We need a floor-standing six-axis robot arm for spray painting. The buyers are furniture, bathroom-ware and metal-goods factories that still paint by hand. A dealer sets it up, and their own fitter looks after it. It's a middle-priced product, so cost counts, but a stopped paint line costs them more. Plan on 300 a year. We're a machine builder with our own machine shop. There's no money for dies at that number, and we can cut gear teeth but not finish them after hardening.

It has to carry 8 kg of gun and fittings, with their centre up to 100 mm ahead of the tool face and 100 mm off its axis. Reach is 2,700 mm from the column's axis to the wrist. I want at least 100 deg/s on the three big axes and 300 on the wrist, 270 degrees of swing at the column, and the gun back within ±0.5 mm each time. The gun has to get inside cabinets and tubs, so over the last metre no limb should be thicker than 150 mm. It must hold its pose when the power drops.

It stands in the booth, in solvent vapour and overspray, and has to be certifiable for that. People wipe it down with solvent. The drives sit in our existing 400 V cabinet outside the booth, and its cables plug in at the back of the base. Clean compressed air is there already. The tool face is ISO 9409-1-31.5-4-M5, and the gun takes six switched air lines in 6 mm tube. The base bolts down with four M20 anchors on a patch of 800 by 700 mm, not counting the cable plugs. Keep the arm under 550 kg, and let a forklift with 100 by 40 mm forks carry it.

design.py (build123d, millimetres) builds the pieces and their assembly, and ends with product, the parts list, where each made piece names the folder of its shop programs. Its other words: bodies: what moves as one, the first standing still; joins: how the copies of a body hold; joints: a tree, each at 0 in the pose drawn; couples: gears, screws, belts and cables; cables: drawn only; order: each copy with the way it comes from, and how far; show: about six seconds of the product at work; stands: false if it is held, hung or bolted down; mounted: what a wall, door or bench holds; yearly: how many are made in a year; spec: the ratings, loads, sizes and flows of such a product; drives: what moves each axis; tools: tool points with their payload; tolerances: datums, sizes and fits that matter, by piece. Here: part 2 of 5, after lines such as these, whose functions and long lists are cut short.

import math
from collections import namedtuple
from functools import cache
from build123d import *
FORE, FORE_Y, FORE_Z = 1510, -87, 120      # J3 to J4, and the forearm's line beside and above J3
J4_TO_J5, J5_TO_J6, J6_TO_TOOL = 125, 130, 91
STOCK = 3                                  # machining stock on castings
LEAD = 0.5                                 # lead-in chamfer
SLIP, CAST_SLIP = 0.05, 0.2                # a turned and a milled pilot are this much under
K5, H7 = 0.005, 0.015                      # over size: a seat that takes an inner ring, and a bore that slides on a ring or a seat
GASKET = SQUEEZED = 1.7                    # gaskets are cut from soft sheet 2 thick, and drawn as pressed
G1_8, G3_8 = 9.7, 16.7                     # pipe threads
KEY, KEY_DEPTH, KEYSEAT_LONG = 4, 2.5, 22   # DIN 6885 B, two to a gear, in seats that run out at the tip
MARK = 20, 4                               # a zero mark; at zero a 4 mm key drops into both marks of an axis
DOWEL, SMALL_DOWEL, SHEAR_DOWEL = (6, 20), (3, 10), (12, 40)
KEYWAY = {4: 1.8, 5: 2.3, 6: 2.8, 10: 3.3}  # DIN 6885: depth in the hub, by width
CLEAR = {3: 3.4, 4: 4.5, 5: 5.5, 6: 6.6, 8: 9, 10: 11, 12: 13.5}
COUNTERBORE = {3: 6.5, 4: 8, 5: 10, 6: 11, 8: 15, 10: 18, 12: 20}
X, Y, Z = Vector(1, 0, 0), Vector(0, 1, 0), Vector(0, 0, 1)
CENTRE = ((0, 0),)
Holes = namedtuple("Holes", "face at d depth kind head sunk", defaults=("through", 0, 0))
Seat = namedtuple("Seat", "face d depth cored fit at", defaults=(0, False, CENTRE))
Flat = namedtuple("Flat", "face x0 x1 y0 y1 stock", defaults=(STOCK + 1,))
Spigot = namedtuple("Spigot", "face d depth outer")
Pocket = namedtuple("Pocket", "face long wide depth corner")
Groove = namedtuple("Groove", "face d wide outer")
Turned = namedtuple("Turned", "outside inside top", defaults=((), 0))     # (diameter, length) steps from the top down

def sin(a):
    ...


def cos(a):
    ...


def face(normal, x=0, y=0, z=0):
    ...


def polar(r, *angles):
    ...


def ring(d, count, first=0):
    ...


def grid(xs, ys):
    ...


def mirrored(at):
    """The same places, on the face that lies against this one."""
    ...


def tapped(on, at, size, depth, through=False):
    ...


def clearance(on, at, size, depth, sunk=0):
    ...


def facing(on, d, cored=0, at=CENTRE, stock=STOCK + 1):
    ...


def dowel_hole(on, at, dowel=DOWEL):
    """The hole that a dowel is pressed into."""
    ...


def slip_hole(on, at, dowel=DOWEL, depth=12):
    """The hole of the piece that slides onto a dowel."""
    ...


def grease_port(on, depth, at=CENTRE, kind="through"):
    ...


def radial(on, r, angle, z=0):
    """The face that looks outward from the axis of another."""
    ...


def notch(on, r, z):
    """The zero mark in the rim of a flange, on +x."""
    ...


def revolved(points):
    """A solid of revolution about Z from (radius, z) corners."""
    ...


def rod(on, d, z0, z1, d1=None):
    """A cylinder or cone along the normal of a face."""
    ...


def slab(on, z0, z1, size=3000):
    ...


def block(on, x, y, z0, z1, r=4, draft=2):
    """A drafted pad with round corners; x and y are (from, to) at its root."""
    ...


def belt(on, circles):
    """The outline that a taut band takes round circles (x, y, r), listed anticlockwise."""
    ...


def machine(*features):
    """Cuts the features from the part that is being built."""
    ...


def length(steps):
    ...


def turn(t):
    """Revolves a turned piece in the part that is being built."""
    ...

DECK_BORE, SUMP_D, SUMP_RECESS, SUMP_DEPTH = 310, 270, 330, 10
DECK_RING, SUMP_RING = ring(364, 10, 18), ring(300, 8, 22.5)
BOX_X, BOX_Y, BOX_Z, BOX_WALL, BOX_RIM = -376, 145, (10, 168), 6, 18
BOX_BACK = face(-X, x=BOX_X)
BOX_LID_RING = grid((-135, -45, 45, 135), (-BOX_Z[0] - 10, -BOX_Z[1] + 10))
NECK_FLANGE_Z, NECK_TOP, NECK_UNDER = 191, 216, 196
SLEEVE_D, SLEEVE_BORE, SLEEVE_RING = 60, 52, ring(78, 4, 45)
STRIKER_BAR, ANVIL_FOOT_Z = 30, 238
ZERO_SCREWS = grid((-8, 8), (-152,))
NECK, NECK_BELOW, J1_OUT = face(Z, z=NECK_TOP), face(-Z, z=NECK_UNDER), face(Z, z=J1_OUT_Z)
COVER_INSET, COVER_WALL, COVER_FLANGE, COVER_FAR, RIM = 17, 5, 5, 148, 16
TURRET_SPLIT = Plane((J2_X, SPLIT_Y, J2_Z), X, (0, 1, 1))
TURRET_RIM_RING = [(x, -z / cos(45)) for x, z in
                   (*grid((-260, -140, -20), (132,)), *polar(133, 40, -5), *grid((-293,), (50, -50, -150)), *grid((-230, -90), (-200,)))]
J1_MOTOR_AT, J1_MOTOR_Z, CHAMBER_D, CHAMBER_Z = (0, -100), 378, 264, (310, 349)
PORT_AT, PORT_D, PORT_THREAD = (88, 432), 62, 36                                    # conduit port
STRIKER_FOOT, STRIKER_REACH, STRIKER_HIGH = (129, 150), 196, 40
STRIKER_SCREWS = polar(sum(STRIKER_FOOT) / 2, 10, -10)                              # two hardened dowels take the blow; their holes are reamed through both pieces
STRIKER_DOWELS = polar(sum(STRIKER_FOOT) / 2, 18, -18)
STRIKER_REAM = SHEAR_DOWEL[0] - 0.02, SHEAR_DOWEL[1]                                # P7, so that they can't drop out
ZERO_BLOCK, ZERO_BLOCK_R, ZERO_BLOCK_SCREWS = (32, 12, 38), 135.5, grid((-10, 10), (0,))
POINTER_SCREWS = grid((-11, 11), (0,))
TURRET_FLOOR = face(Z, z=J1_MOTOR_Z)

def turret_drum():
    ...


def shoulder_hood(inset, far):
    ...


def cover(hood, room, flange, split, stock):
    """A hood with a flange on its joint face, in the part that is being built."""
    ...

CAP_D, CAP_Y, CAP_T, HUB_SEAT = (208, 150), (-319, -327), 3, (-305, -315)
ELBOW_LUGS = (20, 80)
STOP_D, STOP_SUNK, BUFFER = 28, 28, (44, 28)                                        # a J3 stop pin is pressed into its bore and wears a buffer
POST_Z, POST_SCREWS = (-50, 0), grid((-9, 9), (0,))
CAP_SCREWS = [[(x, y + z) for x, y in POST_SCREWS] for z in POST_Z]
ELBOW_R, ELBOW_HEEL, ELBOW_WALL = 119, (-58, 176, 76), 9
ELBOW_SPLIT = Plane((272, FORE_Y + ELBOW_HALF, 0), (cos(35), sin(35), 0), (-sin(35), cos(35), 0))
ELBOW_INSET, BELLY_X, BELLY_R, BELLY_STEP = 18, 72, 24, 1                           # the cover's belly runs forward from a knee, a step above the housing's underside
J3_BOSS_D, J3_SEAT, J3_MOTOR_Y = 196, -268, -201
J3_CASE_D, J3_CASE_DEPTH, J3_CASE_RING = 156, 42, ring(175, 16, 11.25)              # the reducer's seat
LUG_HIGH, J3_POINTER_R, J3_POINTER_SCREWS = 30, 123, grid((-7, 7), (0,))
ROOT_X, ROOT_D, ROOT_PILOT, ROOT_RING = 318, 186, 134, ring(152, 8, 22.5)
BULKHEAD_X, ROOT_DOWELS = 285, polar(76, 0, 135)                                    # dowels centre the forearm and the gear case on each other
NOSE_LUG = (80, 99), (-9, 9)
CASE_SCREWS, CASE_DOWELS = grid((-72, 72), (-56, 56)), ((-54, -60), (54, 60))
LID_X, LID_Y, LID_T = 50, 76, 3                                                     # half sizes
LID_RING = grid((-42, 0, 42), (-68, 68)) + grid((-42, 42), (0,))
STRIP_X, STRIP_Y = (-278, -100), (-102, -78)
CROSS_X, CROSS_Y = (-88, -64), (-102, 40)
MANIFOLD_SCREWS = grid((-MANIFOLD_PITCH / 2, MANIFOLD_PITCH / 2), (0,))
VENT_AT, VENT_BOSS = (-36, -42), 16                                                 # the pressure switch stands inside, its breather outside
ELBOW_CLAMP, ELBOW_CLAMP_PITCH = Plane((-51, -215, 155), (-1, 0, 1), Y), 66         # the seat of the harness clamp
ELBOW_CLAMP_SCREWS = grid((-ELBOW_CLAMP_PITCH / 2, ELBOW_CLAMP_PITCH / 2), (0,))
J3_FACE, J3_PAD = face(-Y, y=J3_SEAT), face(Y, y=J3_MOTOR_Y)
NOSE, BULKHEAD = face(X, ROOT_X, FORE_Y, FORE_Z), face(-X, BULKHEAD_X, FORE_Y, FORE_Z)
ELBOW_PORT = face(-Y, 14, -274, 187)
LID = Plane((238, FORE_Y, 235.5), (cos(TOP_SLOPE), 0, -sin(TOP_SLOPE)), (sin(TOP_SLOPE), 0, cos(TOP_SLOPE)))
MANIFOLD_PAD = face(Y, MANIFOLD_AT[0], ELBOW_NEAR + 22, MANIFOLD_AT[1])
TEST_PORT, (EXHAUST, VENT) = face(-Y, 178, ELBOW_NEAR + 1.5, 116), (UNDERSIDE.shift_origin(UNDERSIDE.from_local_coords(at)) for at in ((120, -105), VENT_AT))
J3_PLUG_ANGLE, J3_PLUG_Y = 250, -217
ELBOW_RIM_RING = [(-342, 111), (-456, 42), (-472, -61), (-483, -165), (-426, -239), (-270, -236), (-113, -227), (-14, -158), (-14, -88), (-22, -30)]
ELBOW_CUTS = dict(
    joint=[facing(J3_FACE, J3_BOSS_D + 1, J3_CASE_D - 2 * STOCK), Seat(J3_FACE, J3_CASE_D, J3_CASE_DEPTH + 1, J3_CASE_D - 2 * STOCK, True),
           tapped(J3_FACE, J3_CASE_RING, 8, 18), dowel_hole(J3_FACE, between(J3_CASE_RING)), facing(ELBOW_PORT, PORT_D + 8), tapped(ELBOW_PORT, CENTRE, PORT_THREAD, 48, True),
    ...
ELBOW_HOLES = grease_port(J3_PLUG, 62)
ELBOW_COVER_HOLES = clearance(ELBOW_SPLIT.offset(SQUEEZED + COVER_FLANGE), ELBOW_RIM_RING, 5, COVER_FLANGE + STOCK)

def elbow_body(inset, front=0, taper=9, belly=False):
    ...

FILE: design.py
@cache
def elbow_shell():
    with BuildPart() as shell:
        add(elbow_body(0))
        add(rod(J3_FACE, J3_BOSS_D + 2, -30, STOCK, J3_BOSS_D))
        for angle in ELBOW_LUGS:
            lug = J3_FACE.rotated((0, -angle, 0))
            add([block(lug, (99.5, 137), (-24, 24), -40, LUG_HIGH + STOCK * (angle == ELBOW_LUGS[0]), 5), block(lug, (85, 110), (-21, 21), -40, 0, 5)])
        add(rod(ELBOW_PORT, PORT_D + 8, -50, STOCK, PORT_D + 2))
        add([rod(NOSE, ROOT_D, -25, STOCK), block(NOSE.rotated((270, 0, 0)), *NOSE_LUG, -25, STOCK, 3, 0)])
        add([block(LID, (-LID_X, LID_X), (-LID_Y, LID_Y), -8, STOCK, 8, 0), block(LID, STRIP_X, STRIP_Y, -8, 1, 6, 0), block(LID, CROSS_X, CROSS_Y, -8, 1, 6, 0)])
    return shell.part


@cache
def elbow_room():
    with BuildPart() as room:
        add(elbow_body(ELBOW_WALL, BULKHEAD_X + 5))
        add(slab(ELBOW_SPLIT, -RIM, 600), mode=Mode.SUBTRACT)
        add(elbow_body(ELBOW_INSET + COVER_WALL) & slab(ELBOW_SPLIT, -RIM - 2, 600))
        add([rod(J3_PAD, 192, -45, -14), rod(J3_PAD, 168, -16, STOCK), *(rod(MANIFOLD_PAD, 22, -18, STOCK).moved(Pos(x, 0, 0)) for x, _ in MANIFOLD_SCREWS),
             *(rod(ELBOW_CLAMP.shift_origin(ELBOW_CLAMP.from_local_coords(at)), 22, -38, STOCK) for at in ELBOW_CLAMP_SCREWS), rod(VENT, 22, -VENT_BOSS, -4),
             block(J3_PAD.rotated((0, -J3_PLUG_ANGLE, 0)), (70, 114), (-10, 10), -42, -6), block(BULKHEAD, (-81, 81), (-73, 73), -9, STOCK, 12, 0)], mode=Mode.SUBTRACT)
        add([rod(J3_FACE, J3_CASE_D - 2 * STOCK, -J3_CASE_DEPTH - 2, STOCK + 1), rod(J3_PAD, 104, -32, 10),
             rod(NOSE, ROOT_PILOT - 2 * STOCK, -45, STOCK + 1), block(LID, (16 - LID_X, LID_X - 16), (16 - LID_Y, LID_Y - 16), -25, STOCK + 1, 10, 0)])
    return room.part


def make_elbow_housing():
    with BuildPart() as housing:
        add(elbow_shell())
        add(slab(ELBOW_SPLIT, STOCK, 600), mode=Mode.SUBTRACT)
        add(elbow_room(), mode=Mode.SUBTRACT)
        machine(*sum(ELBOW_CUTS.values(), []), *ELBOW_HOLES)
    return housing.part


def elbow_hood(wall):
    return elbow_body(ELBOW_INSET + wall, taper=1, belly=True)


def elbow_cover_room():
    """The flange turns inward a little, and further under the belly, so the gasket keeps its width."""
    return [elbow_hood(COVER_WALL) & slab(ELBOW_SPLIT, SQUEEZED + COVER_FLANGE + 1, 600), elbow_body(ELBOW_INSET + COVER_WALL + 2, taper=1)]


def make_elbow_cover(stock=0):
    with BuildPart() as hood:
        cover(elbow_hood(0), elbow_cover_room(), elbow_body(0), ELBOW_SPLIT, stock)
        if not stock:
            machine(ELBOW_COVER_HOLES)
    return hood.part


# ---------------------------------------------------------------- plates and gaskets
SUMP_PLATE_D, SUMP_PLATE_T, BOX_LID_T = 326, 4, 5
BOX_LID = BOX_BACK.offset(SQUEEZED)
BOX_MIDDLE, BOX_HIGH = -sum(BOX_Z) / 2, BOX_Z[1] - BOX_Z[0]
# Power, signals and the purge circuit each have a socket of their own size, so no plug fits another's
Socket = namedtuple("Socket", "at pitch window pins")                               # pins: their diameter, the rows across and the rows along
POWER_SOCKET = Socket((-102, BOX_MIDDLE), 103, 82, [(4, (-8, 0, 8), (18, 32)), (2.5, (-9, -3, 3, 9), range(-32, 1, 8))]) # EN 175301-801 size 16B
SIGNAL_SOCKET = Socket((-48, BOX_MIDDLE), 83, 60, [(1.6, range(-10, 11, 4), range(-18, 19, 6))]) # EN 175301-801 size 10B
SOCKETS, SOCKET_WINDOW, SOCKET_ACROSS, SOCKET_FLANGE = (POWER_SOCKET, SIGNAL_SOCKET), 35, 32, 4
PURGE_INLET, AIR_INLET, PURGE_SOCKET, EARTH = grid((-13,), (-136, -110, -66, -40))
PURGE_THREAD = 16
# The backup cells, the pressure switch and the purge outlet valve come out on a hatch, and the lid stays on
HATCH_AT, HATCH, HATCH_RIM, HATCH_SEAT = (64, BOX_MIDDLE), (128, 124), 12, BOX_LID.offset(BOX_LID_T)
HATCH_RING = [at for at in grid(*((-half, 0, half) for half in ((side - HATCH_RIM) / 2 for side in HATCH))) if any(at)]
SWITCH_PORT, PURGE_OUTLET = (32, -30), (32, 30)
BOARD_AT, BOARD, BOARD_T, BOARD_LIFT = (-20, 0), (80, 56), 1.6, 7                   # it stands upright
BOARD_PLUG, CELLS, CELL_PEGS = (22, -18), grid((9,), (11.5, -11.5)), (10.425, 27.375)     # Bulgin BX0123 holders, from their plus pins
BOARD_HOLES = grid((4 - BOARD[0] / 2, BOARD[0] / 2 - 4), (4 - BOARD[1] / 2, BOARD[1] / 2 - 4))
LID_FACE = face(Z, z=BOX_LID_T)
STANDOFF_HOLES = Holes(LID_FACE, [(BOARD_AT[0] + y, BOARD_AT[1] + x) for x, y in BOARD_HOLES], 4.2, BOX_LID_T)
SOCKET_HOLES = [tapped(face(Z, *s.at, BOX_LID_T), grid((-SOCKET_ACROSS / 2, SOCKET_ACROSS / 2), (-s.pitch / 2, s.pitch / 2)), 4, BOX_LID_T, True) for s in SOCKETS]
BOX_LID_CUTS = [*SOCKET_HOLES, tapped(face(Z, *HATCH_AT, BOX_LID_T), HATCH_RING, 4, BOX_LID_T, True), tapped(LID_FACE, (AIR_INLET, PURGE_INLET), G1_8, BOX_LID_T, True),
                tapped(LID_FACE, (PURGE_SOCKET,), PURGE_THREAD, BOX_LID_T, True), tapped(LID_FACE, (EARTH,), 8, BOX_LID_T, True)]
HATCH_CUTS = [tapped(LID_FACE, (SWITCH_PORT,), G1_8, BOX_LID_T, True), tapped(LID_FACE, (PURGE_OUTLET,), G3_8, BOX_LID_T, True), STANDOFF_HOLES]
BRACKET_R = 8
BRACKET_T, BRACKET_W, BRACKET_Y, BRACKET_FOOT, BRACKET_HIGH = 4, 32, -129.5, 33, 25
NOTCH = 3, 5
POINTER_T = 3


def make_bottom_plate():
    with BuildPart() as plate:
        with BuildSketch():
            Circle(SUMP_PLATE_D / 2)
        extrude(amount=SUMP_PLATE_T)
        machine(clearance(face(Z, z=SUMP_PLATE_T), SUMP_RING, 6, SUMP_PLATE_T))
    return plate.part


def gasket(outer, inner, holes, size):
    with BuildPart() as seal:
        with BuildSketch():
            add(outer)
            add(inner, mode=Mode.SUBTRACT)
        extrude(amount=GASKET)
        machine(clearance(face(Z, z=GASKET), holes, size, GASKET))
    return seal.part


def make_bottom_gasket():
    return gasket(Circle(SUMP_PLATE_D / 2), Circle(SUMP_D / 2), SUMP_RING, 6)


def box_outline(inset):
    with BuildSketch(mode=Mode.PRIVATE) as rim, Locations((0, BOX_MIDDLE)):
        RectangleRounded(2 * (BOX_Y - inset), BOX_HIGH - 2 * inset, 8)
    return rim.sketch


def make_box_gasket():
    return gasket(box_outline(0), box_outline(BOX_RIM), BOX_LID_RING, 5)


def hatch_outline(inset):
    with BuildSketch(mode=Mode.PRIVATE) as rim:
        RectangleRounded(HATCH[0] - 2 * inset, HATCH[1] - 2 * inset, 6)
    return rim.sketch


def make_box_lid():
    with BuildPart() as lid:
        with BuildSketch():
            add(box_outline(0))
            with Locations(HATCH_AT):
                add(hatch_outline(HATCH_RIM), mode=Mode.SUBTRACT)
            for s in SOCKETS:
                with Locations(s.at):
                    RectangleRounded(SOCKET_WINDOW, s.window, 3, mode=Mode.SUBTRACT)
        extrude(amount=BOX_LID_T)
        machine(clearance(LID_FACE, BOX_LID_RING, 5, BOX_LID_T), *BOX_LID_CUTS)
    return lid.part


def make_hatch_gasket():
    return gasket(hatch_outline(0), hatch_outline(HATCH_RIM), HATCH_RING, 4)


def make_service_hatch():
    with BuildPart() as hatch:
        extrude(hatch_outline(0), BOX_LID_T)
        machine(clearance(LID_FACE, HATCH_RING, 4, BOX_LID_T), *HATCH_CUTS)
    return hatch.part


def make_battery_board():
    with BuildPart() as board:
        with BuildSketch():
            Rectangle(*BOARD)
            with Locations(*BOARD_HOLES, *((x - peg, y) for x, y in CELLS for peg in CELL_PEGS)):
                Circle(1.6, mode=Mode.SUBTRACT)
        extrude(amount=BOARD_T)
    return board.part


def joint_line(body, split):
    """Where a body meets a joint face, laid flat."""
    return split.to_local_coords(section(body, split, mode=Mode.PRIVATE).clean().face())


def make_shoulder_gasket():
    return gasket(joint_line(turret_drum(), TURRET_SPLIT), joint_line(shoulder_hood(COVER_INSET + COVER_WALL, COVER_FAR - COVER_WALL), TURRET_SPLIT), TURRET_RIM_RING, 5)


def make_elbow_gasket():
    return gasket(joint_line(elbow_body(0), ELBOW_SPLIT), joint_line(elbow_body(ELBOW_INSET + COVER_WALL), ELBOW_SPLIT), ELBOW_RIM_RING, 5)


def make_top_gasket():
    return gasket(RectangleRounded(2 * LID_X, 2 * LID_Y, 8), RectangleRounded(2 * LID_X - 32, 2 * LID_Y - 32, 10), LID_RING, 5)


def make_top_lid():
    with BuildPart() as lid:
        with BuildSketch():
            RectangleRounded(2 * LID_X, 2 * LID_Y, 8)
        extrude(amount=LID_T)
        machine(clearance(face(Z, z=LID_T), LID_RING, 5, LID_T))
    return lid.part


def hub_cap(n):
    with BuildPart() as cap:
        with BuildSketch():
            Circle(CAP_D[n] / 2)
        extrude(amount=CAP_T)
        machine(clearance(face(Z, z=CAP_T), CAP_SCREWS[n], 6, CAP_T))
    return cap.part


def make_shoulder_cap():
    return hub_cap(0)


def make_elbow_cap():
    return hub_cap(1)


def make_zero_bracket():
    """The J1 index: an angle with a sighting notch, built on the neck ring's top face."""
    t, y = BRACKET_T, BRACKET_Y
    with BuildPart() as bracket:
        with BuildSketch(Plane.YZ) as angle:
            Polygon((y - BRACKET_FOOT, 0), (y, 0), (y, BRACKET_HIGH), (y - t, BRACKET_HIGH), (y - t, t), (y - BRACKET_FOOT, t), align=None)
            for corner, r in (((y, 0), BRACKET_R + t), ((y - t, t), BRACKET_R)):
                fillet(angle.vertices().sort_by_distance(corner)[0], r)
        extrude(amount=BRACKET_W / 2, both=True)
        with BuildSketch(Plane.XZ):
            Polygon((-NOTCH[0], BRACKET_HIGH), (0, BRACKET_HIGH - NOTCH[1]), (NOTCH[0], BRACKET_HIGH), align=None)
        extrude(amount=-2 * y, mode=Mode.SUBTRACT)
        machine(clearance(face(Z, z=t), ZERO_SCREWS, 5, t))
    return bracket.part


def pointer(wide, back, shoulder, tip, screws):
    """Its tip is as wide as the zero mark that it meets."""
    w, point = wide / 2, MARK[1] / 2
    with BuildPart() as plate:
        with BuildSketch():
            Polygon((-w, back), (-w, shoulder), (-point, tip), (point, tip), (w, shoulder), (w, back), align=None)
        extrude(amount=POINTER_T)
        machine(clearance(face(Z, z=POINTER_T), screws, 4, POINTER_T))
    return plate.part


def make_zero_pointer():
    return pointer(36, 10, -30, -50, POINTER_SCREWS)


def make_elbow_pointer():
    return pointer(28, 9, -14, -33, J3_POINTER_SCREWS)


# ---------------------------------------------------------------- sleeve, striker and conduit clamps
SLEEVE_FLANGE = 92, 6
SLEEVE_LONG = J1_MOTOR_Z - NECK_UNDER
SLEEVE = Turned([(SLEEVE_D - SLIP, SLEEVE_LONG), SLEEVE_FLANGE], [(SLEEVE_BORE, SLEEVE_LONG + SLEEVE_FLANGE[1])], J1_MOTOR_Z)
SLEEVE_HOLES = clearance(NECK_BELOW.offset(SLEEVE_FLANGE[1]), SLEEVE_RING, 5, SLEEVE_FLANGE[1])
LINER_BORE = 44                                                                     # a plastic bush snaps into a groove in each end of the sleeve
BUSH_FLANGE, BUSH_LONG, BUSH_PLAY = (58, 4), 20, 0.2
FINGER_WIDE, FINGER_T, FINGER_LONG, FINGER_SLIT = 8, 1.6, 14, 1.5
BARB_HIGH, BARB_LONG, BARB_PLAY = 0.5, 4, 0.25                                      # its height over the sleeve's bore, and the groove's room all round it
SLEEVE_ENDS = SLEEVE_HOLES.face, TURRET_FLOOR
SLEEVE_GROOVES = [Groove(end.offset(-BUSH_LONG - BARB_PLAY), SLEEVE_BORE - 2, BARB_LONG + 2 * BARB_PLAY, SLEEVE_BORE + 2 * (BARB_HIGH + BARB_PLAY)) for end in SLEEVE_ENDS]
STOP_HEAD, STOP_FIT = (34, 4), STOP_D + 0.04
STOP_PIN = Turned([STOP_HEAD, (STOP_FIT, BUFFER[1] + STOP_SUNK)], (), BUFFER[1] + STOP_HEAD[1])
STOP_HOLE = tapped(face(Z, z=STOP_PIN.top), CENTRE, 8, 12)                          # draws out a pin that a run-in at full speed has bent
STRIKER_SPAN, STRIKER_ROOT = 23, 11                                                 # half the angle of its foot, and the radius between foot and bar
STRIKER_HOLES = clearance(face(Z, z=STRIKER_HIGH), STRIKER_SCREWS, 8, STRIKER_HIGH, 9)
STRIKER_DOWEL_HOLES = Holes(face(Z, z=STRIKER_HIGH), STRIKER_DOWELS, STRIKER_REAM[0], STRIKER_HIGH, "reamed")
ZERO_BLOCK_HOLES = clearance(face(Z, z=ZERO_BLOCK[2]), ZERO_BLOCK_SCREWS, 4, ZERO_BLOCK[2], 5)
ZERO_BLOCK_MARK = Pocket(Plane((0, ZERO_BLOCK[1] / 2, ZERO_BLOCK[2] - MARK[0] / 2 + MARK[1]), Z, Y), *MARK, 2, MARK[1] / 2)
CONDUIT_D, POST_HIGH, POST_W, SADDLE_W, SADDLE_T, STRAP_T, POST_FOOT = 42, 134, 36, 80, 34, 8, 12       # the conduit and its clamps
CLAMP_BORE, CLAMP_SCREWS = CONDUIT_D - 0.4, grid((-33, 33), (0,))
POST_LEAN = 25
POST_TOP, POST_SOLE = face(Z, z=POST_HIGH), Plane.XY.rotated((-POST_LEAN, 0, 0))
POST_UNDER = Plane((0, 0, 0), X, -POST_SOLE.z_dir)
POST_CUTS = dict(
    saddle=[tapped(POST_TOP, CLAMP_SCREWS, 6, 14)],
    notch=[Flat(POST_SOLE.offset(POST_FOOT), -32, 32, 0, 36, 32), Seat(POST_SOLE.offset(60), COUNTERBORE[6], 60 - POST_FOOT, at=POST_SCREWS)],
    sole=[Flat(POST_UNDER, -24, 24, -32, 32, 18), clearance(POST_UNDER, POST_SCREWS, 6, POST_FOOT + 1)])
STRAP_HOLES = clearance(face(Z, z=STRAP_T + 6), CLAMP_SCREWS, 6, STRAP_T + 6, 6)


def turned(blank, *features):
    with BuildPart() as piece:
        turn(blank)
        machine(*features)
    return piece.part


def make_cable_sleeve():
    return turned(SLEEVE, SLEEVE_HOLES, *SLEEVE_GROOVES)


def striker_outline():
    """A bar on a curved foot that lies round the J1 reducer."""
    inner, outer = STRIKER_FOOT
    with BuildSketch(mode=Mode.PRIVATE) as striker:
        Circle(outer)
        Polygon((0, 0), *polar(2 * outer, -STRIKER_SPAN, STRIKER_SPAN), align=None, mode=Mode.INTERSECT)
        Rectangle(STRIKER_REACH, STRIKER_BAR, align=(Align.MIN, Align.CENTER))
        Circle(inner, mode=Mode.SUBTRACT)
        fillet([v for v in striker.vertices() if abs(v.Y) < STRIKER_BAR and v.X < outer], STRIKER_ROOT)
        fillet([v for v in striker.vertices() if abs(v.Y) > STRIKER_BAR or v.X > STRIKER_REACH - 1], 2)
    return striker.sketch


def make_striker():
    with BuildPart() as striker:
        extrude(striker_outline(), STRIKER_HIGH)
        machine(STRIKER_HOLES, STRIKER_DOWEL_HOLES)
    return striker.part


def make_zero_block():
    """Its mark meets the notch of the zero bracket."""
    with BuildPart() as index:
        with BuildSketch():
            Rectangle(*ZERO_BLOCK[:2])
        extrude(amount=ZERO_BLOCK[2])
        machine(ZERO_BLOCK_HOLES, ZERO_BLOCK_MARK)
    return index.part


def make_stop_pin():
    return turned(STOP_PIN, STOP_HOLE)


def post_outline():
    with BuildSketch(mode=Mode.PRIVATE) as post:
        half = [(POST_W / 2, -POST_W / 4), (POST_W / 2, POST_HIGH - SADDLE_T), (SADDLE_W / 2, POST_HIGH - SADDLE_T), (SADDLE_W / 2, POST_HIGH)]
        Polygon(*half, *((-x, z) for x, z in half[::-1]), align=None)
        fillet(post.vertices().group_by(Axis.Y)[1], 9)
        with Locations((0, POST_HIGH)):
            Circle(CLAMP_BORE / 2, mode=Mode.SUBTRACT)
    return post.sketch


def strap_outline():
    with BuildSketch(mode=Mode.PRIVATE) as strap:
        Circle(CLAMP_BORE / 2 + 4)
        split(bisect_by=Plane.XZ, keep=Keep.BOTTOM)
        Rectangle(SADDLE_W, STRAP_T, align=(Align.CENTER, Align.MIN))
        fillet(strap.vertices().group_by(Axis.Y)[-1].sort_by(Axis.X)[1:-1], 8.5)
        Circle(CLAMP_BORE / 2, mode=Mode.SUBTRACT)
    return strap.sketch


def make_clamp_post():
    with BuildPart() as post:
        extrude(Plane.XZ * post_outline(), POST_W / 2, both=True)
        machine(*sum(POST_CUTS.values(), []))
    return post.part


def make_clamp_strap():
    with BuildPart() as strap:
        extrude(Plane.XZ * strap_outline(), POST_W / 2, both=True)
        machine(STRAP_HOLES)
    return strap.part


# ---------------------------------------------------------------- spur gears (a tooth and a keyway on +x)
Spur = namedtuple("Spur", "module teeth face hub hub_long bore key backlash")
# The centres are fixed. A spur mesh has 0.12 of backlash, which takes up 0.16 of error in centres, run-out and hardening;
# a mitre mesh has 0.1, to which its shims are picked.
BACKLASH, MITRE_BACKLASH = 0.06, 0.05                                               # off each tooth
HUB, SHIM = 12, 0.5                                                                 # a mitre gear's length, and the shim behind it
GEAR_SEAT = HUB + SHIM
SIZES = (60, 72), (40, 48), (17, 26)                                                # seat and hub of the J4, J5 and J6 gears
CENTRE_WHEEL, J1_PINION = Spur(2, 77, 20, 0, 0, 70, 0, 0.05), Spur(2, 23, 22, 36, 20, 22, 6, 0.05)
WRIST_PINION = Spur(1.5, 32, 11, 28, 23, 16, 5, BACKLASH)
WHEELS = [Spur(1.5, teeth, 8, hub, GEAR_SEAT - 8, d + H7, KEY, BACKLASH) for teeth, (d, hub) in zip((86, 80, 44), SIZES)]
CENTRE_WHEEL_Z, CENTRE_WHEEL_RING = 316, ring(85, 6)
CENTRE_WHEEL_HOLES = clearance(face(Z, z=CENTRE_WHEEL.face), CENTRE_WHEEL_RING, 6, CENTRE_WHEEL.face)


def half_tooth(module, teeth, r, backlash):
    """Half the angle that an involute tooth of 20 degrees spans at radius r."""
    pitch, involute = module * teeth / 2, lambda a: math.tan(a) - a
    return math.degrees((math.pi * module / 2 - backlash) / (2 * pitch) + involute(math.radians(20)) - involute(math.acos(min(1, pitch * cos(20) / r))))


def spur_blank(g):
    long = g.face + g.hub_long
    return Turned([(g.hub - 2.5, 1), (g.hub, g.hub_long - 1)] * bool(g.hub) + [(g.module * (g.teeth + 2), g.face)], [(g.bore, long)], long)


def set_screw_hole(g):
    return tapped(face(-X, -g.hub / 2, 0, g.face + g.hub_long / 2), CENTRE, 5, (g.hub - g.bore) / 2 + 1, True)


def keyway(bore, width):
    """Broaches the keyway in the part that is being built; the wrist's shafts take two keys."""
    with BuildSketch(mode=Mode.PRIVATE) as way, PolarLocations(0, 2 if width == KEY else 1):
        Rectangle(bore / 2 + KEYWAY[width], width, align=(Align.MIN, Align.CENTER))
    extrude(way.sketch, 200, both=True, mode=Mode.SUBTRACT)


def spur_gear(g, *features):
    pitch = g.module * g.teeth / 2
    root, tip = pitch - 1.25 * g.module, pitch + 1.1 * g.module
    side = lambda r, way: polar(r, way * (180 / g.teeth - half_tooth(g.module, g.teeth, r, g.backlash)))[0]
    foot = max(root + 0.1, pitch * cos(20))
    with BuildPart() as gear:
        turn(spur_blank(g))
        with BuildSketch(mode=Mode.PRIVATE) as gap:
            with BuildLine():
                for way in (1, -1):
                    ThreePointArc(side(foot, way), side(pitch, way), side(tip, way))
                Polyline(side(foot, 1), side(root, 1), side(root, -1), side(foot, -1))
                Line(side(tip, 1), side(tip, -1))
            make_face()
        with BuildSketch(), PolarLocations(0, g.teeth, 180 / g.teeth):
            add(gap.sketch)
        extrude(amount=g.face, mode=Mode.SUBTRACT)
        if g.key:
            keyway(g.bore, g.key)
        machine(*features)
    return gear.part


def in_mesh(wheel, pinion, turned_by, toward):
    """The place of a pinion that lies toward an angle from its wheel, and how far it is turned."""
    (x, y), = polar(wheel.module * (wheel.teeth + pinion.teeth) / 2, toward)
    return Pos(x, y), toward + 180 + (180 + (toward - turned_by) * wheel.teeth) / pinion.teeth


def make_centre_wheel():
    return spur_gear(CENTRE_WHEEL, CENTRE_WHEEL_HOLES)


def make_j1_pinion():
    return spur_gear(J1_PINION, set_screw_hole(J1_PINION))


def make_wrist_pinion():
    return spur_gear(WRIST_PINION, set_screw_hole(WRIST_PINION))


def make_j4_wheel():
    return spur_gear(WHEELS[0])


def make_j5_wheel():
    return spur_gear(WHEELS[1])


def make_j6_wheel():
    return spur_gear(WHEELS[2])


# ---------------------------------------------------------------- wrist gear case (z from the bulkhead toward the motors)
PINION_TOWARD, CASE_HIGH = (180, 0, -90), (44, 58, 72)                              # J4, J5, J6
CASE_STEPS, CASE_WALL, CASE_GRIP = (-45, 42), 12, 30
WHEEL_ROOM, PINION_ROOM = ((137, 31.5), (74, 19)), (54, 41)                         # the pinions' pockets are blind, so the bulkhead closes the case
GEARHEAD_PILOT, GEARHEAD_RING = 60, ring(70, 4, 45)
GEARHEADS = [polar(w.module * (w.teeth + WRIST_PINION.teeth) / 2, a)[0] for w, a in zip(WHEELS, PINION_TOWARD)]
CASE_FRONT, CASE_REAR = face(-Z), face(Z, z=CASE_HIGH[2])
GEARHEAD_HOLES = [clearance(CASE_FRONT, [(x + dx, dy - y) for dx, dy in GEARHEAD_RING], 6, high, high - CASE_WALL) for (x, y), high in zip(GEARHEADS, CASE_HIGH)]
CASE_HOLES = clearance(CASE_REAR, CASE_SCREWS, 6, CASE_HIGH[2], CASE_HIGH[2] - CASE_GRIP)
CASE_CUTS = dict(
    front=[Seat(CASE_FRONT, *WHEEL_ROOM[0]), Seat(CASE_FRONT.offset(-WHEEL_ROOM[0][1]), *WHEEL_ROOM[1]), *GEARHEAD_HOLES, slip_hole(CASE_FRONT, mirrored(CASE_DOWELS))],
    rear=[Flat(face(Z, z=CASE_HIGH[0]), -135, CASE_STEPS[0], -100, 90, CASE_HIGH[2] - CASE_HIGH[0]),
          Flat(face(Z, z=CASE_HIGH[1]), CASE_STEPS[1], 130, -100, 90, CASE_HIGH[2] - CASE_HIGH[1]), CASE_HOLES,
          *(cut for at, high in zip(GEARHEADS, CASE_HIGH) for cut in (
              Seat(face(Z, *at, high), *PINION_ROOM), Seat(face(Z, *at, high), GEARHEAD_PILOT, 3.5, PINION_ROOM[0], True)))])


def case_outline():
    (j4, j5, j6), (a, b, c, d) = GEARHEADS, CASE_SCREWS
    return Face(belt(Plane.XY, [(*j5, 44), (*d, 12), (0, 0, 76), (*b, 12), (*j4, 44), (*a, 12), (*j6, 41), (*c, 12)]))


def case_port(near):
    """The middle of a flat on the case's outline."""
    flat = case_outline().edges().filter_by(GeomType.LINE).sort_by_distance(near)[0]
    across = (flat % 0.5).cross(Z)
    return Plane(flat @ 0.5 + Z * 21, Z, across if across.dot(flat @ 0.5) > 0 else -across)


CASE_PORTS = [case_port(near) for near in ((47, -80), (41, 72))]                    # grease goes in under the top lid, and comes out below
CASE_PORT_HOLES = [hole for on, depth in zip(CASE_PORTS, (28, 19)) for hole in grease_port(on, depth)]


def make_gear_case():
    with BuildPart() as case:
        extrude(case_outline(), CASE_HIGH[2], Z)
        machine(*sum(CASE_CUTS.values(), []), *CASE_PORT_HOLES)
    return case.part


# ---------------------------------------------------------------- forearm (x from J3, on the forearm's line)
TUBE_D, TUBE_WALL, TUBE_X = 100, 4, (412, 1360)
# The tube is bonded into both castings with epoxy and pinned, so no weld lies where it bends most. At the drives' peak torques
# the root's bond bears under 2 MPa. The pins are set in conductive epoxy, which earths tube and wrist
ROOT_SOCKET, FLARE_SOCKET, SOCKET_PLAY = 80, 40, 0.2
SOCKET_PIN, PIN_PLAY, PIN_IN = (6, 16), 0.1, 18
ROOT_REAR, ROOT_FLANGE_X, ROOT_SEAT_X, ROOT_CONE_X, ROOT_SOCKET_D = 282, 334, 343, 436, 111
ROOT_END, ROOT_SLOT = TUBE_X[0] + ROOT_SOCKET, (57, 30)
FLARE_X, FLARE_SOCKET_D, FLARE_CONE, FLARE_END, FLARE_D = TUBE_X[1] - FLARE_SOCKET, 106, (1350, 1392), 1410, 136
FLARE_PILOT, FLARE_NOSE_D, FLARE_NOSE, FORE_CORE = 95, 90, 1460, 69
FLARE_FEED_D = 118                                                                  # the nose is cast this thick, so that it feeds the flange
COLLAR_R, COLLAR_CONE, COLLAR_GRIP = 63.5, (9, 24), 7
COLLAR_NEAR, COLLAR_FAR = (90, 135, 180, 225, 270), (-45, 0, 45)                    # the far three screws are turned round
COLLAR_DOWEL = polar(56, 202.5)
TUBE_FLAT, TUBE_SCREWS = (1165, 1310), (1180, 1295)
Bearing = namedtuple("Bearing", "bore d wide shoulder")                             # shoulder: the bore behind the outer ring
B6812, B6808, B6903 = Bearing(60, 78, 10, 73), Bearing(40, 52, 7, 48.5), Bearing(17, 30, 7, 27.5)
B6003, B6804, RB6013, RB4010 = Bearing(17, 35, 10, 31), Bearing(20, 32, 7, 28.5), Bearing(60, 90, 13, 82), Bearing(40, 65, 10, 58)
# Each nested shaft is located by its front bearing, whose outer ring lies between a shoulder and a snap ring;
# a wave spring behind its rear bearing keeps it on that shoulder
PRELOAD_GAP = 2
SnapRing = namedtuple("SnapRing", "groove thick bore")                              # type SB, for bores of 78, 52 and 30
SNAP_RINGS = {B6812: SnapRing(79.6, 2, 74), B6808: SnapRing(53.2, 1.5, 48.6), B6903: SnapRing(30.8, 1.2, 27.8)}
FLARE_RING_SUNK = 4.5                                                               # from the flare's tip to the front bearing
ALONG = face(X)
ROOT_BACK, ROOT_MOUTH = face(-X, ROOT_REAR), face(X, ROOT_END)
FLARE_MOUTH, FLARE_TIP, FLARE_FACE = face(-X, FLARE_X), face(X, FLARE_NOSE), face(X, FLARE_END)
ROOT_HOLES = clearance(face(X, ROOT_SEAT_X), ROOT_RING, 10, ROOT_SEAT_X - ROOT_X + STOCK)
FLARE_HOLES = clearance(face(-X, FLARE_CONE[0]), polar(COLLAR_R, *COLLAR_FAR), 5, FLARE_END - FLARE_CONE[0] + STOCK, FLARE_END - FLARE_CONE[0] - COLLAR_GRIP)


def counterbores(holes):
    return Seat(holes.face, holes.head, holes.sunk, at=holes.at)


def bearing_seat(on, bearing, depth, sunk):
    """A seat that an outer ring slides into, and the bore behind its shoulder."""
    return [Seat(on, bearing.shoulder, depth, FORE_CORE), Seat(on, bearing.d + H7, sunk + bearing.wide, bearing.shoulder, True)]


def ring_groove(on, bearing):
    """The groove of a snap ring, in front of the face of an outer ring."""
    return Groove(on, bearing.d - 2, SNAP_RINGS[bearing].thick, SNAP_RINGS[bearing].groove)


def pin_hole(x, r):
    """From below, through a socket of radius r and the tube in it."""
    return Holes(face(-Z, x, 0, -r), CENTRE, SOCKET_PIN[0] + PIN_PLAY, r - TUBE_D / 2 + TUBE_WALL + 2)


ROOT_PIN, FLARE_PIN = pin_hole(TUBE_X[0] + PIN_IN, 62), pin_hole(TUBE_X[1] - PIN_IN, 54)
FLARE_GROOVE = ring_groove(FLARE_TIP.offset(-FLARE_RING_SUNK), B6812)
ROOT_CUTS = dict(
    rear=[facing(ROOT_BACK, ROOT_PILOT + 10, FORE_CORE), Spigot(ROOT_BACK, ROOT_PILOT - CAST_SLIP, ROOT_X - ROOT_REAR, ROOT_D + 16), *bearing_seat(ROOT_BACK, B6812, 22, PRELOAD_GAP),
          clearance(face(-X, ROOT_X), ROOT_RING, 10, ROOT_SEAT_X - ROOT_X + STOCK), slip_hole(face(-X, ROOT_X), mirrored(ROOT_DOWELS))],
    front=[facing(ROOT_MOUTH, ROOT_SOCKET_D + 4, 94), Seat(ROOT_MOUTH, TUBE_D + SOCKET_PLAY, ROOT_SOCKET, 94, True),
           facing(ROOT_HOLES.face, 20, at=ROOT_RING, stock=2)])
FLARE_CUTS = dict(
    nose=[facing(FLARE_TIP, FLARE_FEED_D + 2, FORE_CORE), Spigot(FLARE_TIP, FLARE_NOSE_D, FLARE_NOSE - FLARE_END - 8, FLARE_D + 4),
          Spigot(FLARE_FACE.offset(8), FLARE_PILOT - SLIP, 8, FLARE_D + 4), *bearing_seat(FLARE_TIP, B6812, 28, FLARE_RING_SUNK), FLARE_GROOVE,
          tapped(FLARE_FACE, polar(COLLAR_R, *COLLAR_NEAR), 5, 11), clearance(FLARE_FACE, FLARE_HOLES.at, 5, COLLAR_GRIP + 1), dowel_hole(FLARE_FACE, COLLAR_DOWEL)],
    socket=[facing(FLARE_MOUTH, FLARE_SOCKET_D + 4, 94), Seat(FLARE_MOUTH, TUBE_D + SOCKET_PLAY, FLARE_SOCKET, 94, True), counterbores(FLARE_HOLES)])

TUBE_TOP = Plane((0, TUBE_D / 2 - 1, -TUBE_X[0]), Z, Y)
TUBE_HOLES = tapped(TUBE_TOP, grid(TUBE_SCREWS, (0,)), 5, TUBE_WALL, True)
TUBE_PAD = Flat(TUBE_TOP, *TUBE_FLAT, -20, 20, 2)
TUBE_PINS = Holes(Plane((0, -TUBE_D / 2, -TUBE_X[0]), Z, -Y), grid((ROOT_PIN.face.origin.X, FLARE_PIN.face.origin.X), (0,)), ROOT_PIN.d, TUBE_WALL + 1)


def along(points):
    """A solid of revolution about the forearm's line, from (radius, x) corners."""
    return ALONG.location * revolved(points)


@cache
def root_shell():
    r, pilot, socket, rear = ROOT_D / 2, ROOT_PILOT / 2 + STOCK, ROOT_SOCKET_D / 2, ROOT_REAR - STOCK
    with BuildPart() as shell:
        add(along([(0, rear), (pilot - 1, rear), (pilot, ROOT_X - STOCK), (r, ROOT_X - STOCK), (r - 0.5, ROOT_FLANGE_X),
                   (socket + 1, ROOT_CONE_X), (socket - 0.2, ROOT_END + STOCK), (0, ROOT_END + STOCK)]))
        for x, y in ROOT_RING:
            slot = ALONG.rotated((math.degrees(math.atan2(y, x)), 0, 0))
            add(block(slot, (ROOT_SLOT[0] + 6, 130), (-ROOT_SLOT[1] / 2, ROOT_SLOT[1] / 2), ROOT_SEAT_X + 1, ROOT_CONE_X, 12, -1.2), mode=Mode.SUBTRACT)
        under = ALONG.rotated((270, 0, 0))
        add([block(under, (40, socket + 7), (-9, 9), ROOT_CONE_X - 24, ROOT_END - 14), block(under, *NOSE_LUG, ROOT_X - STOCK, ROOT_FLANGE_X, 3, 1)])
    return shell.part


@cache
def root_room():
    r = FORE_CORE / 2
    return along([(0, ROOT_REAR - 9), (r, ROOT_REAR - 9), (r, ROOT_REAR + 16), (54, ROOT_REAR + 21), (54, ROOT_SEAT_X), (47, TUBE_X[0] - 4), (47, ROOT_END + 9), (0, ROOT_END + 9)])


def make_forearm_root():
    with BuildPart() as root:
        add(root_shell())
        add(root_room(), mode=Mode.SUBTRACT)
        machine(*sum(ROOT_CUTS.values(), []), ROOT_PIN)
    return root.part


@cache
def flare_shell():
    r, socket, nose = FLARE_D / 2, FLARE_SOCKET_D / 2, FLARE_FEED_D / 2
    with BuildPart() as shell:
        add(along([(0, FLARE_X - STOCK), (socket, FLARE_X - STOCK), (socket + 1, FLARE_CONE[0]), (r - 0.4, FLARE_CONE[1]), (r, FLARE_END + STOCK), (nose, FLARE_END + STOCK),
                   (nose - 1, FLARE_NOSE + STOCK), (0, FLARE_NOSE + STOCK)]))
        add(block(ALONG.rotated((202.5, 0, 0)), (40, r - 1), (-8, 8), FLARE_CONE[1] + 4, FLARE_CONE[0] + 12, 3))
    return shell.part


@cache
def flare_room():
    r = FORE_CORE / 2
    return along([(0, FLARE_X - 9), (47, FLARE_X - 9), (47, TUBE_X[1] + 6), (52, FLARE_CONE[1] + 4), (37, FLARE_END + 2), (37, FLARE_NOSE - 26),
                  (r, FLARE_NOSE - 20), (r, FLARE_NOSE + 9), (0, FLARE_NOSE + 9)])


def make_forearm_flare():
    with BuildPart() as flare:
        add(flare_shell())
        add(flare_room(), mode=Mode.SUBTRACT)
        machine(*sum(FLARE_CUTS.values(), []), FLARE_PIN)
    return flare.part


def tube(d, wall, long, *features):
    with BuildPart() as piece:
        with BuildSketch():
            Circle(d / 2)
            Circle(d / 2 - wall, mode=Mode.SUBTRACT)
        extrude(amount=long)
        machine(*features)
    return piece.part


def make_forearm_tube():
    return tube(TUBE_D, TUBE_WALL, TUBE_X[1] - TUBE_X[0], TUBE_PAD, TUBE_HOLES, TUBE_PINS)


# ---------------------------------------------------------------- nested shafts and idlers (a gear's outer face at z = 0, a key on +x)
Mitre = namedtuple("Mitre", "teeth face hub bore")                                  # module 2: the pitch radius is the number of teeth
MITRES = [Mitre(teeth, wide, hub, d + H7) for teeth, wide, (d, hub) in zip((45, 33, 21), (8, 7, 6), SIZES)]
MITRE_MODULE, ADDENDUM, DEDENDUM, MITRE_WEB, MITRE_BACK = 2, 1.6, 2.4, 3, 3.5
TIP = [m.teeth - MITRE_WEB for m in MITRES]                                         # from the apex to a gear's outer face
Shaft = namedtuple("Shaft", "d wall runs_in carries")
SHAFTS = Shaft(65, 2, B6812, B6808), Shaft(45, 2, B6808, B6903), Shaft(26, 2.5, B6903, None)       # J4, J5, J6
ABUTMENT, JOURNAL_COLLAR, JOURNAL_PLUG = (4, 3), 6, 30                              # the abutment is so much larger than the seat, and so long
LIP, FINE_PITCH, RELIEF = 5, 1, (1.5, 2)                                            # the thread beyond a gear, and its run-out under the gear's edge
NUT_D, NUT_T = (70, 49, 25), 4.5                                                    # a ring nut clamps gear, shim and inner ring against the abutment
SHAFT_LONG = [FORE - tip - (ROOT_REAR - GEAR_SEAT - (HUB + PRELOAD_GAP) * k) for k, tip in enumerate(TIP)]
End = namedtuple("End", "d face")                                                   # a shaft's threaded end, and the outer face of its gear


def seat(bearing):
    """The steps of a shaft that take a nut, and a gear and a bearing."""
    return [(bearing.bore, LIP), (bearing.bore + K5, GEAR_SEAT + bearing.wide)]


def ring_seat(bearing, more=0):
    """The step of a bore that an outer ring slides into."""
    return bearing.d + H7, bearing.wide + more


def keyseats(end):
    return [Pocket(radial(end.face, end.d / 2, angle, (KEYSEAT_LONG - KEY) / 2 - HUB), KEYSEAT_LONG, KEY, KEY_DEPTH, KEY / 2) for angle in (0, 180)]


def relief(end):
    return Groove(end.face.offset(LEAD - RELIEF[1]), end.d - RELIEF[0], RELIEF[1], end.d + 2)


def shaft_piece(blank, ends, *features):
    return turned(blank, *(cut for end in ends for cut in (relief(end), *keyseats(end))), *features)


def bored(bearing, outside, *sunk):
    """The bore of a hollow shaft, with a bearing's seat in one end or in both."""
    first, *last = pockets = [ring_seat(bearing, more) for more in sunk]
    return [first, (bearing.shoulder, length(outside) - length(pockets)), *last]


def journal(s):
    d = s.runs_in.bore
    outside = [*seat(s.runs_in), (d + ABUTMENT[0], ABUTMENT[1]), (s.d, JOURNAL_COLLAR), (s.d - 2 * s.wall - SLIP, JOURNAL_PLUG)]
    return Turned(outside, s.carries and bored(s.carries, outside, LIP + SHIM), LIP), [End(d, Plane.XY)]


def journal_grooves(s):
    return [ring_groove(Plane.XY.offset(-SHIM), s.carries)] if s.carries else []


def tube_start(s):
    return GEAR_SEAT + s.runs_in.wide + ABUTMENT[1] + JOURNAL_COLLAR


def shaft_tube(k):
    """Diameter, wall and length."""
    return SHAFTS[k].d, SHAFTS[k].wall, SHAFT_LONG[k] - 2 * tube_start(SHAFTS[k])


def idler(k, apart):
    """A shaft with a mitre gear at each end."""
    s, long = SHAFTS[k], apart - 2 * TIP[k]
    d, end = s.runs_in.bore, seat(s.runs_in)
    outside = [*end, (d + ABUTMENT[0], long - 2 * end[1][1]), *end[::-1]]
    return Turned(outside, s.carries and bored(s.carries, outside, LIP + SHIM, LIP + SHIM), LIP), [End(d, Plane.XY), End(d, face(-Z, z=-long))]


def nut_blank(k):
    return Turned([(NUT_D[k], NUT_T)], [(SIZES[k][0], NUT_T)], NUT_T)


def spanner_holes(k):
    return Holes(face(Z, z=NUT_T), ring((NUT_D[k] + SIZES[k][0]) / 2, 4, 45), 2, NUT_T)


def make_large_ring_nut():
    return turned(nut_blank(0), spanner_holes(0))


def make_middle_ring_nut():
    return turned(nut_blank(1), spanner_holes(1))


def make_small_ring_nut():
    return turned(nut_blank(2), spanner_holes(2))


def make_outer_journal():
    return shaft_piece(*journal(SHAFTS[0]), *journal_grooves(SHAFTS[0]))


def make_middle_journal():
    return shaft_piece(*journal(SHAFTS[1]), *journal_grooves(SHAFTS[1]))


def make_inner_journal():
    return shaft_piece(*journal(SHAFTS[2]))


def make_outer_tube():
    return tube(*shaft_tube(0))


def make_middle_tube():
    return tube(*shaft_tube(1))


def make_inner_tube():
    return tube(*shaft_tube(2))


def make_hollow_idler():
    return shaft_piece(*idler(1, J4_TO_J5))


def make_first_idler():
    return shaft_piece(*idler(2, J4_TO_J5))


def make_second_idler():
    return shaft_piece(*idler(2, J5_TO_J6))


# ---------------------------------------------------------------- straight mitre gears (apex on +z, a gap and a keyway on +x)
def on_cone(m, up, across=0, scale=1):
    """A point of the heel's back cone, so far above the pitch cone; scale draws it toward the apex."""
    return Vector((m.teeth + up * cos(45)) * scale, across * scale, m.teeth - MITRE_WEB - (m.teeth - up * cos(45)) * scale)


def toe(m):
    return 1 - m.face * cos(45) / m.teeth


def mitre_outline(m):
    """The outer and the inner flank of the blank, each from the top down."""
    heel, crown, back = on_cone(m, ADDENDUM), on_cone(m, ADDENDUM, 0, toe(m)), -MITRE_WEB - MITRE_BACK
    r, hub = m.bore / 2, m.hub / 2
    return ([(crown.X, crown.Z), (heel.X, heel.Z), (m.teeth - MITRE_BACK, back), (hub, back), (hub, 1.25 - HUB), (hub - 1.25, -HUB)],
            [(crown.X, crown.Z), (crown.X - crown.Z, 0), (r, 0), (r, LEAD - HUB), (r + LEAD, -HUB)])


def mitre_flank(m, up):
    """A point (up, across) of a gap's flank at the heel: the involute of the spur gear that the back cone unrolls to."""
    teeth = m.teeth / cos(45)
    (x, y), = polar(teeth + up, 180 / teeth - half_tooth(MITRE_MODULE, teeth, teeth + up, MITRE_BACKLASH))
    return x - teeth, y


def mitre_gap(m, scale):
    """The edges round a gap: flank, top, flank and round root."""
    spot = lambda up, way: on_cone(m, mitre_flank(m, up)[0], way * mitre_flank(m, up)[1], scale)
    left, right = (Edge.make_spline([spot(up, way) for up in (-ADDENDUM - 0.1, -1.3, -0.7, 0, 1, ADDENDUM + 0.3)]) for way in (1, -1))
    return [left, Edge.make_line(left @ 1, right @ 1), right, Edge.make_three_point_arc(left @ 0, on_cone(m, -DEDENDUM, 0, scale), right @ 0)]


def mitre_gear(m):
    outer, inner = mitre_outline(m)
    with BuildPart() as gear:
        with BuildSketch(Plane.XZ):
            Polygon(*outer, *inner[:0:-1], align=None)
        revolve(axis=Axis.Z)
        with PolarLocations(0, m.teeth):
            add(Solid.make_loft([Wire(mitre_gap(m, scale)) for scale in (toe(m) - 0.05, 1.03)], True), mode=Mode.SUBTRACT)
        keyway(m.bore, KEY)
    return gear.part


def make_large_mitre_gear():
    return mitre_gear(MITRES[0])


def make_middle_mitre_gear():
    return mitre_gear(MITRES[1])


def make_small_mitre_gear():
    return mitre_gear(MITRES[2])


# ---------------------------------------------------------------- wrist knuckles (origin where the axes cross, inlet on -x, outlet on +y)
Knuckle = namedtuple("Knuckle", "d chamber pilot inlet outlet screws size cover")
KNUCKLES = (Knuckle(116, 96, FLARE_PILOT, FORE - FLARE_END, 62, ring(106, 8, 22.5), 4, (90,)),
            Knuckle(92, 73, 72, 43, 51, ring(83, 8, 22.5), 4, (62, 118)),
            Knuckle(70, 49, 48, 37, 40, ring(64, 8, 22.5), 3, (62, 118)))
INLET, OUTLET = face(-X), face(Y)
OVAL, OVAL_T, BEAD_D = Plane((0, 0, 0), (1, 1, 0), (1, -1, 0)).offset(3), 3, 76
KNUCKLE_STOCK = 2
OVAL_BUSH, OVAL_BUSH_FOOT, OVAL_THREAD, OVAL_GRIP = (5, 10), (6.5, 0.8), 7, 20          # the first oval is drawn down from behind, by two tapped weld studs
OVAL_BACK = Plane(OVAL.offset(-OVAL_GRIP).origin, OVAL.x_dir, -OVAL.z_dir)
SPINDLE_T, SPINDLE_SCREWS, SPINDLE_DOWEL = 8, (45, 90, 135, 225, 270, 315), 67.5      # the flange of a steel spindle, and the angles of its holes
Spindle = namedtuple("Spindle", "runs_in apart track nose pcd")
SPINDLES = Spindle(RB6013, J4_TO_J5, 70, 3.5, 81), Spindle(RB4010, J5_TO_J6, 48, 9, 59)      # J4, J5; a seal runs on the track
COLLAR_HOLES = clearance(face(X, COLLAR_CONE[1] - KNUCKLES[0].inlet), polar(COLLAR_R, *COLLAR_NEAR), 5, COLLAR_CONE[1], COLLAR_CONE[1] - COLLAR_GRIP)


def oval_screws(k):
    r = (k.d + k.pilot) / 4                                                         # the middle of the wall
    return [((r / cos(45) - 3) * cos(a), side * r * sin(a)) for a in k.cover for side in (1, -1)]


def knuckle_ports(k):
    # Grease goes in at one and out at the other
    return [face(side * Z, 0, 0.3 * k.d, side * k.d / 2) for side in (1, -1)]


def knuckle_holes(k):
    return [tapped(on, CENTRE, G1_8, (k.d - k.chamber) / 2 + 1, True) for on in knuckle_ports(k)]


def spindle_joint(n):
    """The inlet face of the second or third knuckle, which lies on a spindle's flange."""
    return Plane((-KNUCKLES[n].inlet, 0, 0), -Y, -X)


def knuckle_cuts(n):
    k, stock = KNUCKLES[n], KNUCKLE_STOCK + 1
    mouth, cored = OUTLET.offset(k.outlet), k.pilot - 2 * KNUCKLE_STOCK
    screwed = tapped(OVAL, oval_screws(k), 3, 6) if n else Holes(OVAL, oval_screws(k), CLEAR[3], OVAL_GRIP + 1, "through", OVAL_BUSH_FOOT[0] + 0.3, OVAL_BUSH[1] + 0.5)
    cuts = dict(outlet=[facing(mouth, k.d + 10, cored, stock=stock), Seat(mouth, k.pilot, 15, cored, True), tapped(mouth, k.screws, k.size, (11, 9.5, 8)[n])],
                oval=[Flat(OVAL, -k.d * 0.72, k.d * 0.72, -k.d / 2 - 4, k.d / 2 + 4, stock), screwed])
    if n == 0:
        collar = INLET.offset(k.inlet)
        return dict(inlet=[facing(collar, FLARE_D + 4, cored, stock=stock), Seat(collar, k.pilot, 15, cored, True), tapped(collar, polar(COLLAR_R, *COLLAR_FAR), 5, 10),
                           clearance(collar, COLLAR_HOLES.at, 5, COLLAR_GRIP + 1), slip_hole(collar, mirrored(COLLAR_DOWEL), depth=10.5)], **cuts, collar=[counterbores(COLLAR_HOLES)],
                    crease=[facing(OVAL_BACK, 10, at=oval_screws(k), stock=40)])
    joint, r = spindle_joint(n), SPINDLES[n - 1].pcd / 2
    return dict(inlet=[facing(joint, k.d + 20, cored, stock=stock + 1), Seat(joint, k.pilot, 12, cored, True), tapped(joint, polar(r, *SPINDLE_SCREWS), 4, 10),
                       dowel_hole(joint, polar(r, SPINDLE_DOWEL), SMALL_DOWEL)], **cuts)


def mitred(d, inlet, outlet):
    """Two round legs that meet in a mitre."""
    joint = Plane((0, 0, 0), Z, (1, 1, 0))
    return (rod(INLET, d, -d, inlet) & slab(joint, -300, 0)) + (rod(OUTLET, d, -d, outlet) & slab(joint, 0, 300))


@cache
def knuckle_shell(n):
    k, stock = KNUCKLES[n], KNUCKLE_STOCK
    with BuildPart() as shell:
        add(mitred(k.d, k.inlet + stock, k.outlet + stock))
        if n == 0:
            rim, back = (k.inlet - z for z in COLLAR_CONE)
            add(INLET.location * revolved([(0, back), (k.d / 2 - 0.5, back), (FLARE_D / 2, rim), (FLARE_D / 2, k.inlet + stock), (0, k.inlet + stock)]))
        if n == 2:
            add(OUTLET.location * revolved([(0, k.outlet - 11), (k.d / 2 - 0.5, k.outlet - 11), (BEAD_D / 2, k.outlet - 3), (BEAD_D / 2, k.outlet + stock), (0, k.outlet + stock)]))
        add(slab(OVAL, stock, 200), mode=Mode.SUBTRACT)
    return shell.part


@cache
def knuckle_room(n):
    k, cored = KNUCKLES[n], KNUCKLES[n].pilot - 2 * KNUCKLE_STOCK
    with BuildPart() as room:
        add(mitred(k.chamber, k.inlet - (10 if n else 14), k.outlet - (7 if n else 10)))
        add([rod(INLET, cored, k.inlet - 15, k.inlet + 5), rod(OUTLET, cored, k.outlet - 15, k.outlet + 5)])
    return room.part


def knuckle(n):
    with BuildPart() as housing:
        add(knuckle_shell(n))
        add(knuckle_room(n), mode=Mode.SUBTRACT)
        machine(*sum(knuckle_cuts(n).values(), []), *knuckle_holes(KNUCKLES[n]))
    return housing.part


def make_first_knuckle():
    return knuckle(0)


def make_second_knuckle():
    return knuckle(1)


def make_third_knuckle():
    return knuckle(2)


def spindle(n):
    """The steel shaft that carries the next knuckle: its blank, its end and its milled features."""
    s, k = SPINDLES[n], KNUCKLES[n + 1]
    end, joint = seat(s.runs_in), TIP[n] + k.inlet - s.apart
    outside = [*end, (s.track, -joint - SPINDLE_T - end[1][1]), (k.d, SPINDLE_T), (k.pilot - SLIP, s.nose)]
    blank = Turned(outside, bored(SHAFTS[n].carries, outside, LIP + SHIM, TIP[n + 1] + GEAR_SEAT - k.inlet + s.nose), LIP)
    flange = face(Z, z=joint + SPINDLE_T)
    return (blank, [End(s.runs_in.bore, Plane.XY)], clearance(flange, polar(s.pcd / 2, *SPINDLE_SCREWS), 4, SPINDLE_T, 4.5),
            slip_hole(face(-Z, z=joint), polar(s.pcd / 2, -SPINDLE_DOWEL), SMALL_DOWEL, 5.5), notch(flange, k.d / 2, -SPINDLE_T / 2))


def make_j4_spindle():
    return shaft_piece(*spindle(0))


def make_j5_spindle():
    return shaft_piece(*spindle(1))


def oval_holes(k):
    return clearance(face(Z, z=OVAL_T), oval_screws(k), 3, OVAL_T)


def oval_cover(k, *holes):
    with BuildPart() as lid:
        with BuildSketch():
            Ellipse(k.d * cos(45) - 4, k.d / 2 - 0.5)
        extrude(amount=OVAL_T)
        machine(*holes)
    return lid.part


def make_first_oval():
    return oval_cover(KNUCKLES[0])


def make_second_oval():
    return oval_cover(KNUCKLES[1], oval_holes(KNUCKLES[1]))


def make_third_oval():
    return oval_cover(KNUCKLES[2], oval_holes(KNUCKLES[2]))


# ---------------------------------------------------------------- wrist necks and tool flange (z from the knuckle's origin, along its outlet)
# The J4 and J5 crossed roller bearings are clamped by both rings: between seat and cap or neck, and between nut and spindle.
DRAW = 0.3                                                                          # the gap under cap and neck, so that their screws bear on the outer ring alone
J4_SEAT = Turned([(116, 3), (FLARE_PILOT - SLIP, 12)], [ring_seat(RB6013, -2.5), (RB6013.shoulder, 4.5)], 65)
J4_CAP = Turned([(116, 8 - DRAW)], [(80, 5.5), (RB6013.d + H7, 2.5 - DRAW)], 73)
J5_SEAT = Turned([(94, 4 - DRAW), (KNUCKLES[1].pilot - SLIP, 12)], [ring_seat(RB4010, 2.5 - DRAW), (RB4010.shoulder, 3.5)], 55 - DRAW)
J5_NECK = Turned([(74, 23), (94, 4), (RB4010.d - SLIP, 2.5)], [(58, 7), (52, 20), (RB4010.shoulder, 2.5)], 82)
J6_NECK = Turned([(56, 26), (BEAD_D, 6), (KNUCKLES[2].pilot - SLIP, 10)], [ring_seat(B6804), (B6804.shoulder, 20.5), (B6003.shoulder, 4), ring_seat(B6003, SHIM)], 72)
J6_CAP, J6_CAP_RING = Turned([(56, 6)], [(32, 4), (B6804.shoulder, 2)], 78), ring(48, 8, 22.5)
